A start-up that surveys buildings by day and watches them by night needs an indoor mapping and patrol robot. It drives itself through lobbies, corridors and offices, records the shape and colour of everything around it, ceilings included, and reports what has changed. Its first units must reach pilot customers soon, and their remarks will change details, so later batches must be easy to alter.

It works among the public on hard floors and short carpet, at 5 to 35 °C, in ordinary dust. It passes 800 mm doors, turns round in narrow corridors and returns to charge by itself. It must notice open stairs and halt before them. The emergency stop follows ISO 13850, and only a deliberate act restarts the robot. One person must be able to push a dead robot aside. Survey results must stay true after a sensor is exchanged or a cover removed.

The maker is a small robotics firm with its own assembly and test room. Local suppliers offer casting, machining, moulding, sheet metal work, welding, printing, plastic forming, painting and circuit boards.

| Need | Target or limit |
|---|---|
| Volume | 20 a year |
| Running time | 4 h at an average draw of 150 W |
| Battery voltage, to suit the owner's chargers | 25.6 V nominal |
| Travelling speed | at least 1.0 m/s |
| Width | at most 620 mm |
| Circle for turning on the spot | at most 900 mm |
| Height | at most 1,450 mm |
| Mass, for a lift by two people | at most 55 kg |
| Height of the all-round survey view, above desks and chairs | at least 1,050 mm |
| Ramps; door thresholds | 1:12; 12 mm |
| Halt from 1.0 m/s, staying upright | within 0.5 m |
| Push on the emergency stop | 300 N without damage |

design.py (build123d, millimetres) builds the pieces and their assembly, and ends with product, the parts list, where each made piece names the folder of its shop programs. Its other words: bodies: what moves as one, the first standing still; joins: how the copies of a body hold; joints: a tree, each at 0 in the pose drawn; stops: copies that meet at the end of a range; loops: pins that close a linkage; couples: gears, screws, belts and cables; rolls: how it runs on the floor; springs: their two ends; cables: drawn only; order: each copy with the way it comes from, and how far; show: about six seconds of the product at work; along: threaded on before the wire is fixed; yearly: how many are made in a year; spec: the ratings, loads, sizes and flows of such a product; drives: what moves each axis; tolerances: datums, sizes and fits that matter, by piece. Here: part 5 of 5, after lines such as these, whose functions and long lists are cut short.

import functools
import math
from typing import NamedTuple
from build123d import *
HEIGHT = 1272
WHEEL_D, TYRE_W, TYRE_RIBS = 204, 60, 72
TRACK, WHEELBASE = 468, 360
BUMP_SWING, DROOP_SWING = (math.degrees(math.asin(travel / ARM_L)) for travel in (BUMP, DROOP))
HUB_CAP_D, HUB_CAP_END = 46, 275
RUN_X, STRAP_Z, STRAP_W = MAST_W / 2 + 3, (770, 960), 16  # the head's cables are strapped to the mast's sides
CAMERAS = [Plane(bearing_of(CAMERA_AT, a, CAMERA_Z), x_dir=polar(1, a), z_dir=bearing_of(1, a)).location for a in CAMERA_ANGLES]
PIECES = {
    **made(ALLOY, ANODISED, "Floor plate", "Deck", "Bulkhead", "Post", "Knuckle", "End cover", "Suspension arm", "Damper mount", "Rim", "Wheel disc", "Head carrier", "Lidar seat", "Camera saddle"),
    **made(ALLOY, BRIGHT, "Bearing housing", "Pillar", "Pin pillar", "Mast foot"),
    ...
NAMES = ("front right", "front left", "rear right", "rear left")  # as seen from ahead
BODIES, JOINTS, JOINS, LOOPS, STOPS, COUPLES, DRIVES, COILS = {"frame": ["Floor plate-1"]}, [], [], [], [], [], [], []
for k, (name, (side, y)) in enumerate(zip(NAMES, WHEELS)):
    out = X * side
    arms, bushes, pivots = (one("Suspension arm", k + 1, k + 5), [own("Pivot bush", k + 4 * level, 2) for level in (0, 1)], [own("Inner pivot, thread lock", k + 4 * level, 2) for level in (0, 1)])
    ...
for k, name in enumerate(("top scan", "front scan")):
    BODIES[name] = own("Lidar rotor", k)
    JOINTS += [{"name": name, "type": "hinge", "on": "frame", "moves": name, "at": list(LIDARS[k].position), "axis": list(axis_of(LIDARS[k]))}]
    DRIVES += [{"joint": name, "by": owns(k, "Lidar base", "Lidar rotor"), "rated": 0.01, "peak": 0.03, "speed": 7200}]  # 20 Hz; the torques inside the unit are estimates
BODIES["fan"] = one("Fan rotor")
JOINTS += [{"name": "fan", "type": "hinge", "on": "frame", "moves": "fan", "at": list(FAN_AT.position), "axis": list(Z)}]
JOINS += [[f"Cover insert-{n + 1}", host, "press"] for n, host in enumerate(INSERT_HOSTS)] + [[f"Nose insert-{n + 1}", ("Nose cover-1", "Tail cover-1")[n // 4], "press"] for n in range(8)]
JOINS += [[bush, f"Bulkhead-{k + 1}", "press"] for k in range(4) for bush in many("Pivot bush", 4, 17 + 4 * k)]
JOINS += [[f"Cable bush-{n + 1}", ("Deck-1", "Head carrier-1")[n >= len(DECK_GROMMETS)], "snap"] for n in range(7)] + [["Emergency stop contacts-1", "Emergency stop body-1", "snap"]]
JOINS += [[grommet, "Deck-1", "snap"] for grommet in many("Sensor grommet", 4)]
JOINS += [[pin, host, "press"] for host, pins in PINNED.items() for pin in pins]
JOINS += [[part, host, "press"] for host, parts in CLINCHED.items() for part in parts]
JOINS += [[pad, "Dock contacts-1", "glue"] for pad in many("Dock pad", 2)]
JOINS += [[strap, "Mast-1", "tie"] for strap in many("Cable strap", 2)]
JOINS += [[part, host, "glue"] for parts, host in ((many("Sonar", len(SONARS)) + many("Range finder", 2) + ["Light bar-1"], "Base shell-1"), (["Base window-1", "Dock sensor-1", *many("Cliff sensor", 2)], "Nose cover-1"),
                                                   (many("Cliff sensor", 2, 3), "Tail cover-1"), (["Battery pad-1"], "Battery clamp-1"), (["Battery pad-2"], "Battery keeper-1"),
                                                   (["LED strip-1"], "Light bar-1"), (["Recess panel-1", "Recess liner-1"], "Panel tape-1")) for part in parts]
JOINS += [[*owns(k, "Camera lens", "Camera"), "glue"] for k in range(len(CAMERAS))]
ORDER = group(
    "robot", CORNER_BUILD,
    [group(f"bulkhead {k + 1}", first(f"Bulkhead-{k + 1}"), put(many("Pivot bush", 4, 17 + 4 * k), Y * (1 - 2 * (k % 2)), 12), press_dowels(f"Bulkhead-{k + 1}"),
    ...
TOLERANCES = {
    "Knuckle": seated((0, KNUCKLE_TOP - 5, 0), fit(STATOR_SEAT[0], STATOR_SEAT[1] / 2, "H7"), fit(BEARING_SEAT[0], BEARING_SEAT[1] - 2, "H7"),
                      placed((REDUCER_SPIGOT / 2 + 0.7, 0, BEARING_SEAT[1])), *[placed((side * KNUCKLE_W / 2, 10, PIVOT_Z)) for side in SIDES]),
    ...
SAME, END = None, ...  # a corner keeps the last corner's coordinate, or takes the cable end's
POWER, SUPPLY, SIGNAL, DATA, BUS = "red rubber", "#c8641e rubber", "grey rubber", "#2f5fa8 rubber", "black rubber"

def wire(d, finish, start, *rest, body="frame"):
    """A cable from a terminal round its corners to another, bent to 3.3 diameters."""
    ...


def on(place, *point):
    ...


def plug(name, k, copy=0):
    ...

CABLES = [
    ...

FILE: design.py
    wire(4, BUS, on(CAMERAS[2], 0, 0, 5), (26, 36, SAME), (SAME, SAME, 1126), (81, 30, SAME), (SAME, SAME, 1048), (RUN_X, 18, 990), (SAME, SAME, 740), (72, 32, 665), (SAME, SAME, 595), (END, END, 545), plug("Computer", 8)),
    wire(4, BUS, on(CAMERAS[3], 0, 0, 5), (-25, 34, SAME), (SAME, SAME, 1126), (-78, 28, SAME), (SAME, SAME, 1050), (-RUN_X, 22, 995), (SAME, SAME, 740), (-74, 32, 665), (SAME, SAME, 590), (END, END, 545), plug("Computer", 6)),
    wire(4, BUS, on(CAMERAS[4], 0, 0, 5), (-42, -14, SAME), (SAME, SAME, 1132), (-84, 25, SAME), (SAME, SAME, 1045), (-RUN_X, 16, 985), (SAME, SAME, 745), (-84, 25, 670), (SAME, SAME, 580), (END, END, 540), plug("Computer", 7)),
]

product = {
    "name": "Indoor mapping and patrol robot, four-wheel drive",
    "yearly": 20,
    "pieces": PIECES,
    "bodies": BODIES,
    "joins": JOINS,
    "joints": JOINTS,
    "loops": LOOPS,
    "stops": STOPS,
    "couples": COUPLES,
    "springs": COILS,
    "drives": DRIVES,
    "rolls": {"along": [0, -1, 0], "wheels": [[f"{name} wheel", f"Tyre-{k + 1}"] for k, name in enumerate(NAMES)]},
    "cables": CABLES,
    "order": ORDER,
    "tolerances": TOLERANCES,
    "show": [
        {"light": True, "seconds": 0.3},
        {"move": {"roll": 900, "top scan": 1080, "front scan": 1080}, "seconds": 2.2},
        {"move": {"front right suspension": 0.8 * BUMP_SWING, "front left suspension": 0.8 * BUMP_SWING, "top scan": 1440, "front scan": 1440}, "seconds": 0.6},
        {"move": {"front right suspension": 0, "front left suspension": 0, "rear right suspension": 0.8 * BUMP_SWING, "rear left suspension": 0.8 * BUMP_SWING, "top scan": 1800, "front scan": 1800}, "seconds": 0.6},
        {"move": {"rear right suspension": 0, "rear left suspension": 0, "top scan": 2160, "front scan": 2160}, "seconds": 0.5},
        {"move": {"roll": 0, "top scan": 3240, "front scan": 3240}, "seconds": 2},
    ],
    "spec": {"size": [2 * HUB_CAP_END, WHEELBASE + WHEEL_D, HEIGHT], "grams": 45000,
             "volts": 25.6, "watts": 150, "run_hours": 4,
             "loads": [{"on": "Emergency stop button-1", "newtons": 300, "way": [0, -1, 0]}, {"joint": "front right wheel", "newton_metres": DRIVES[0]["peak"]}]},
}
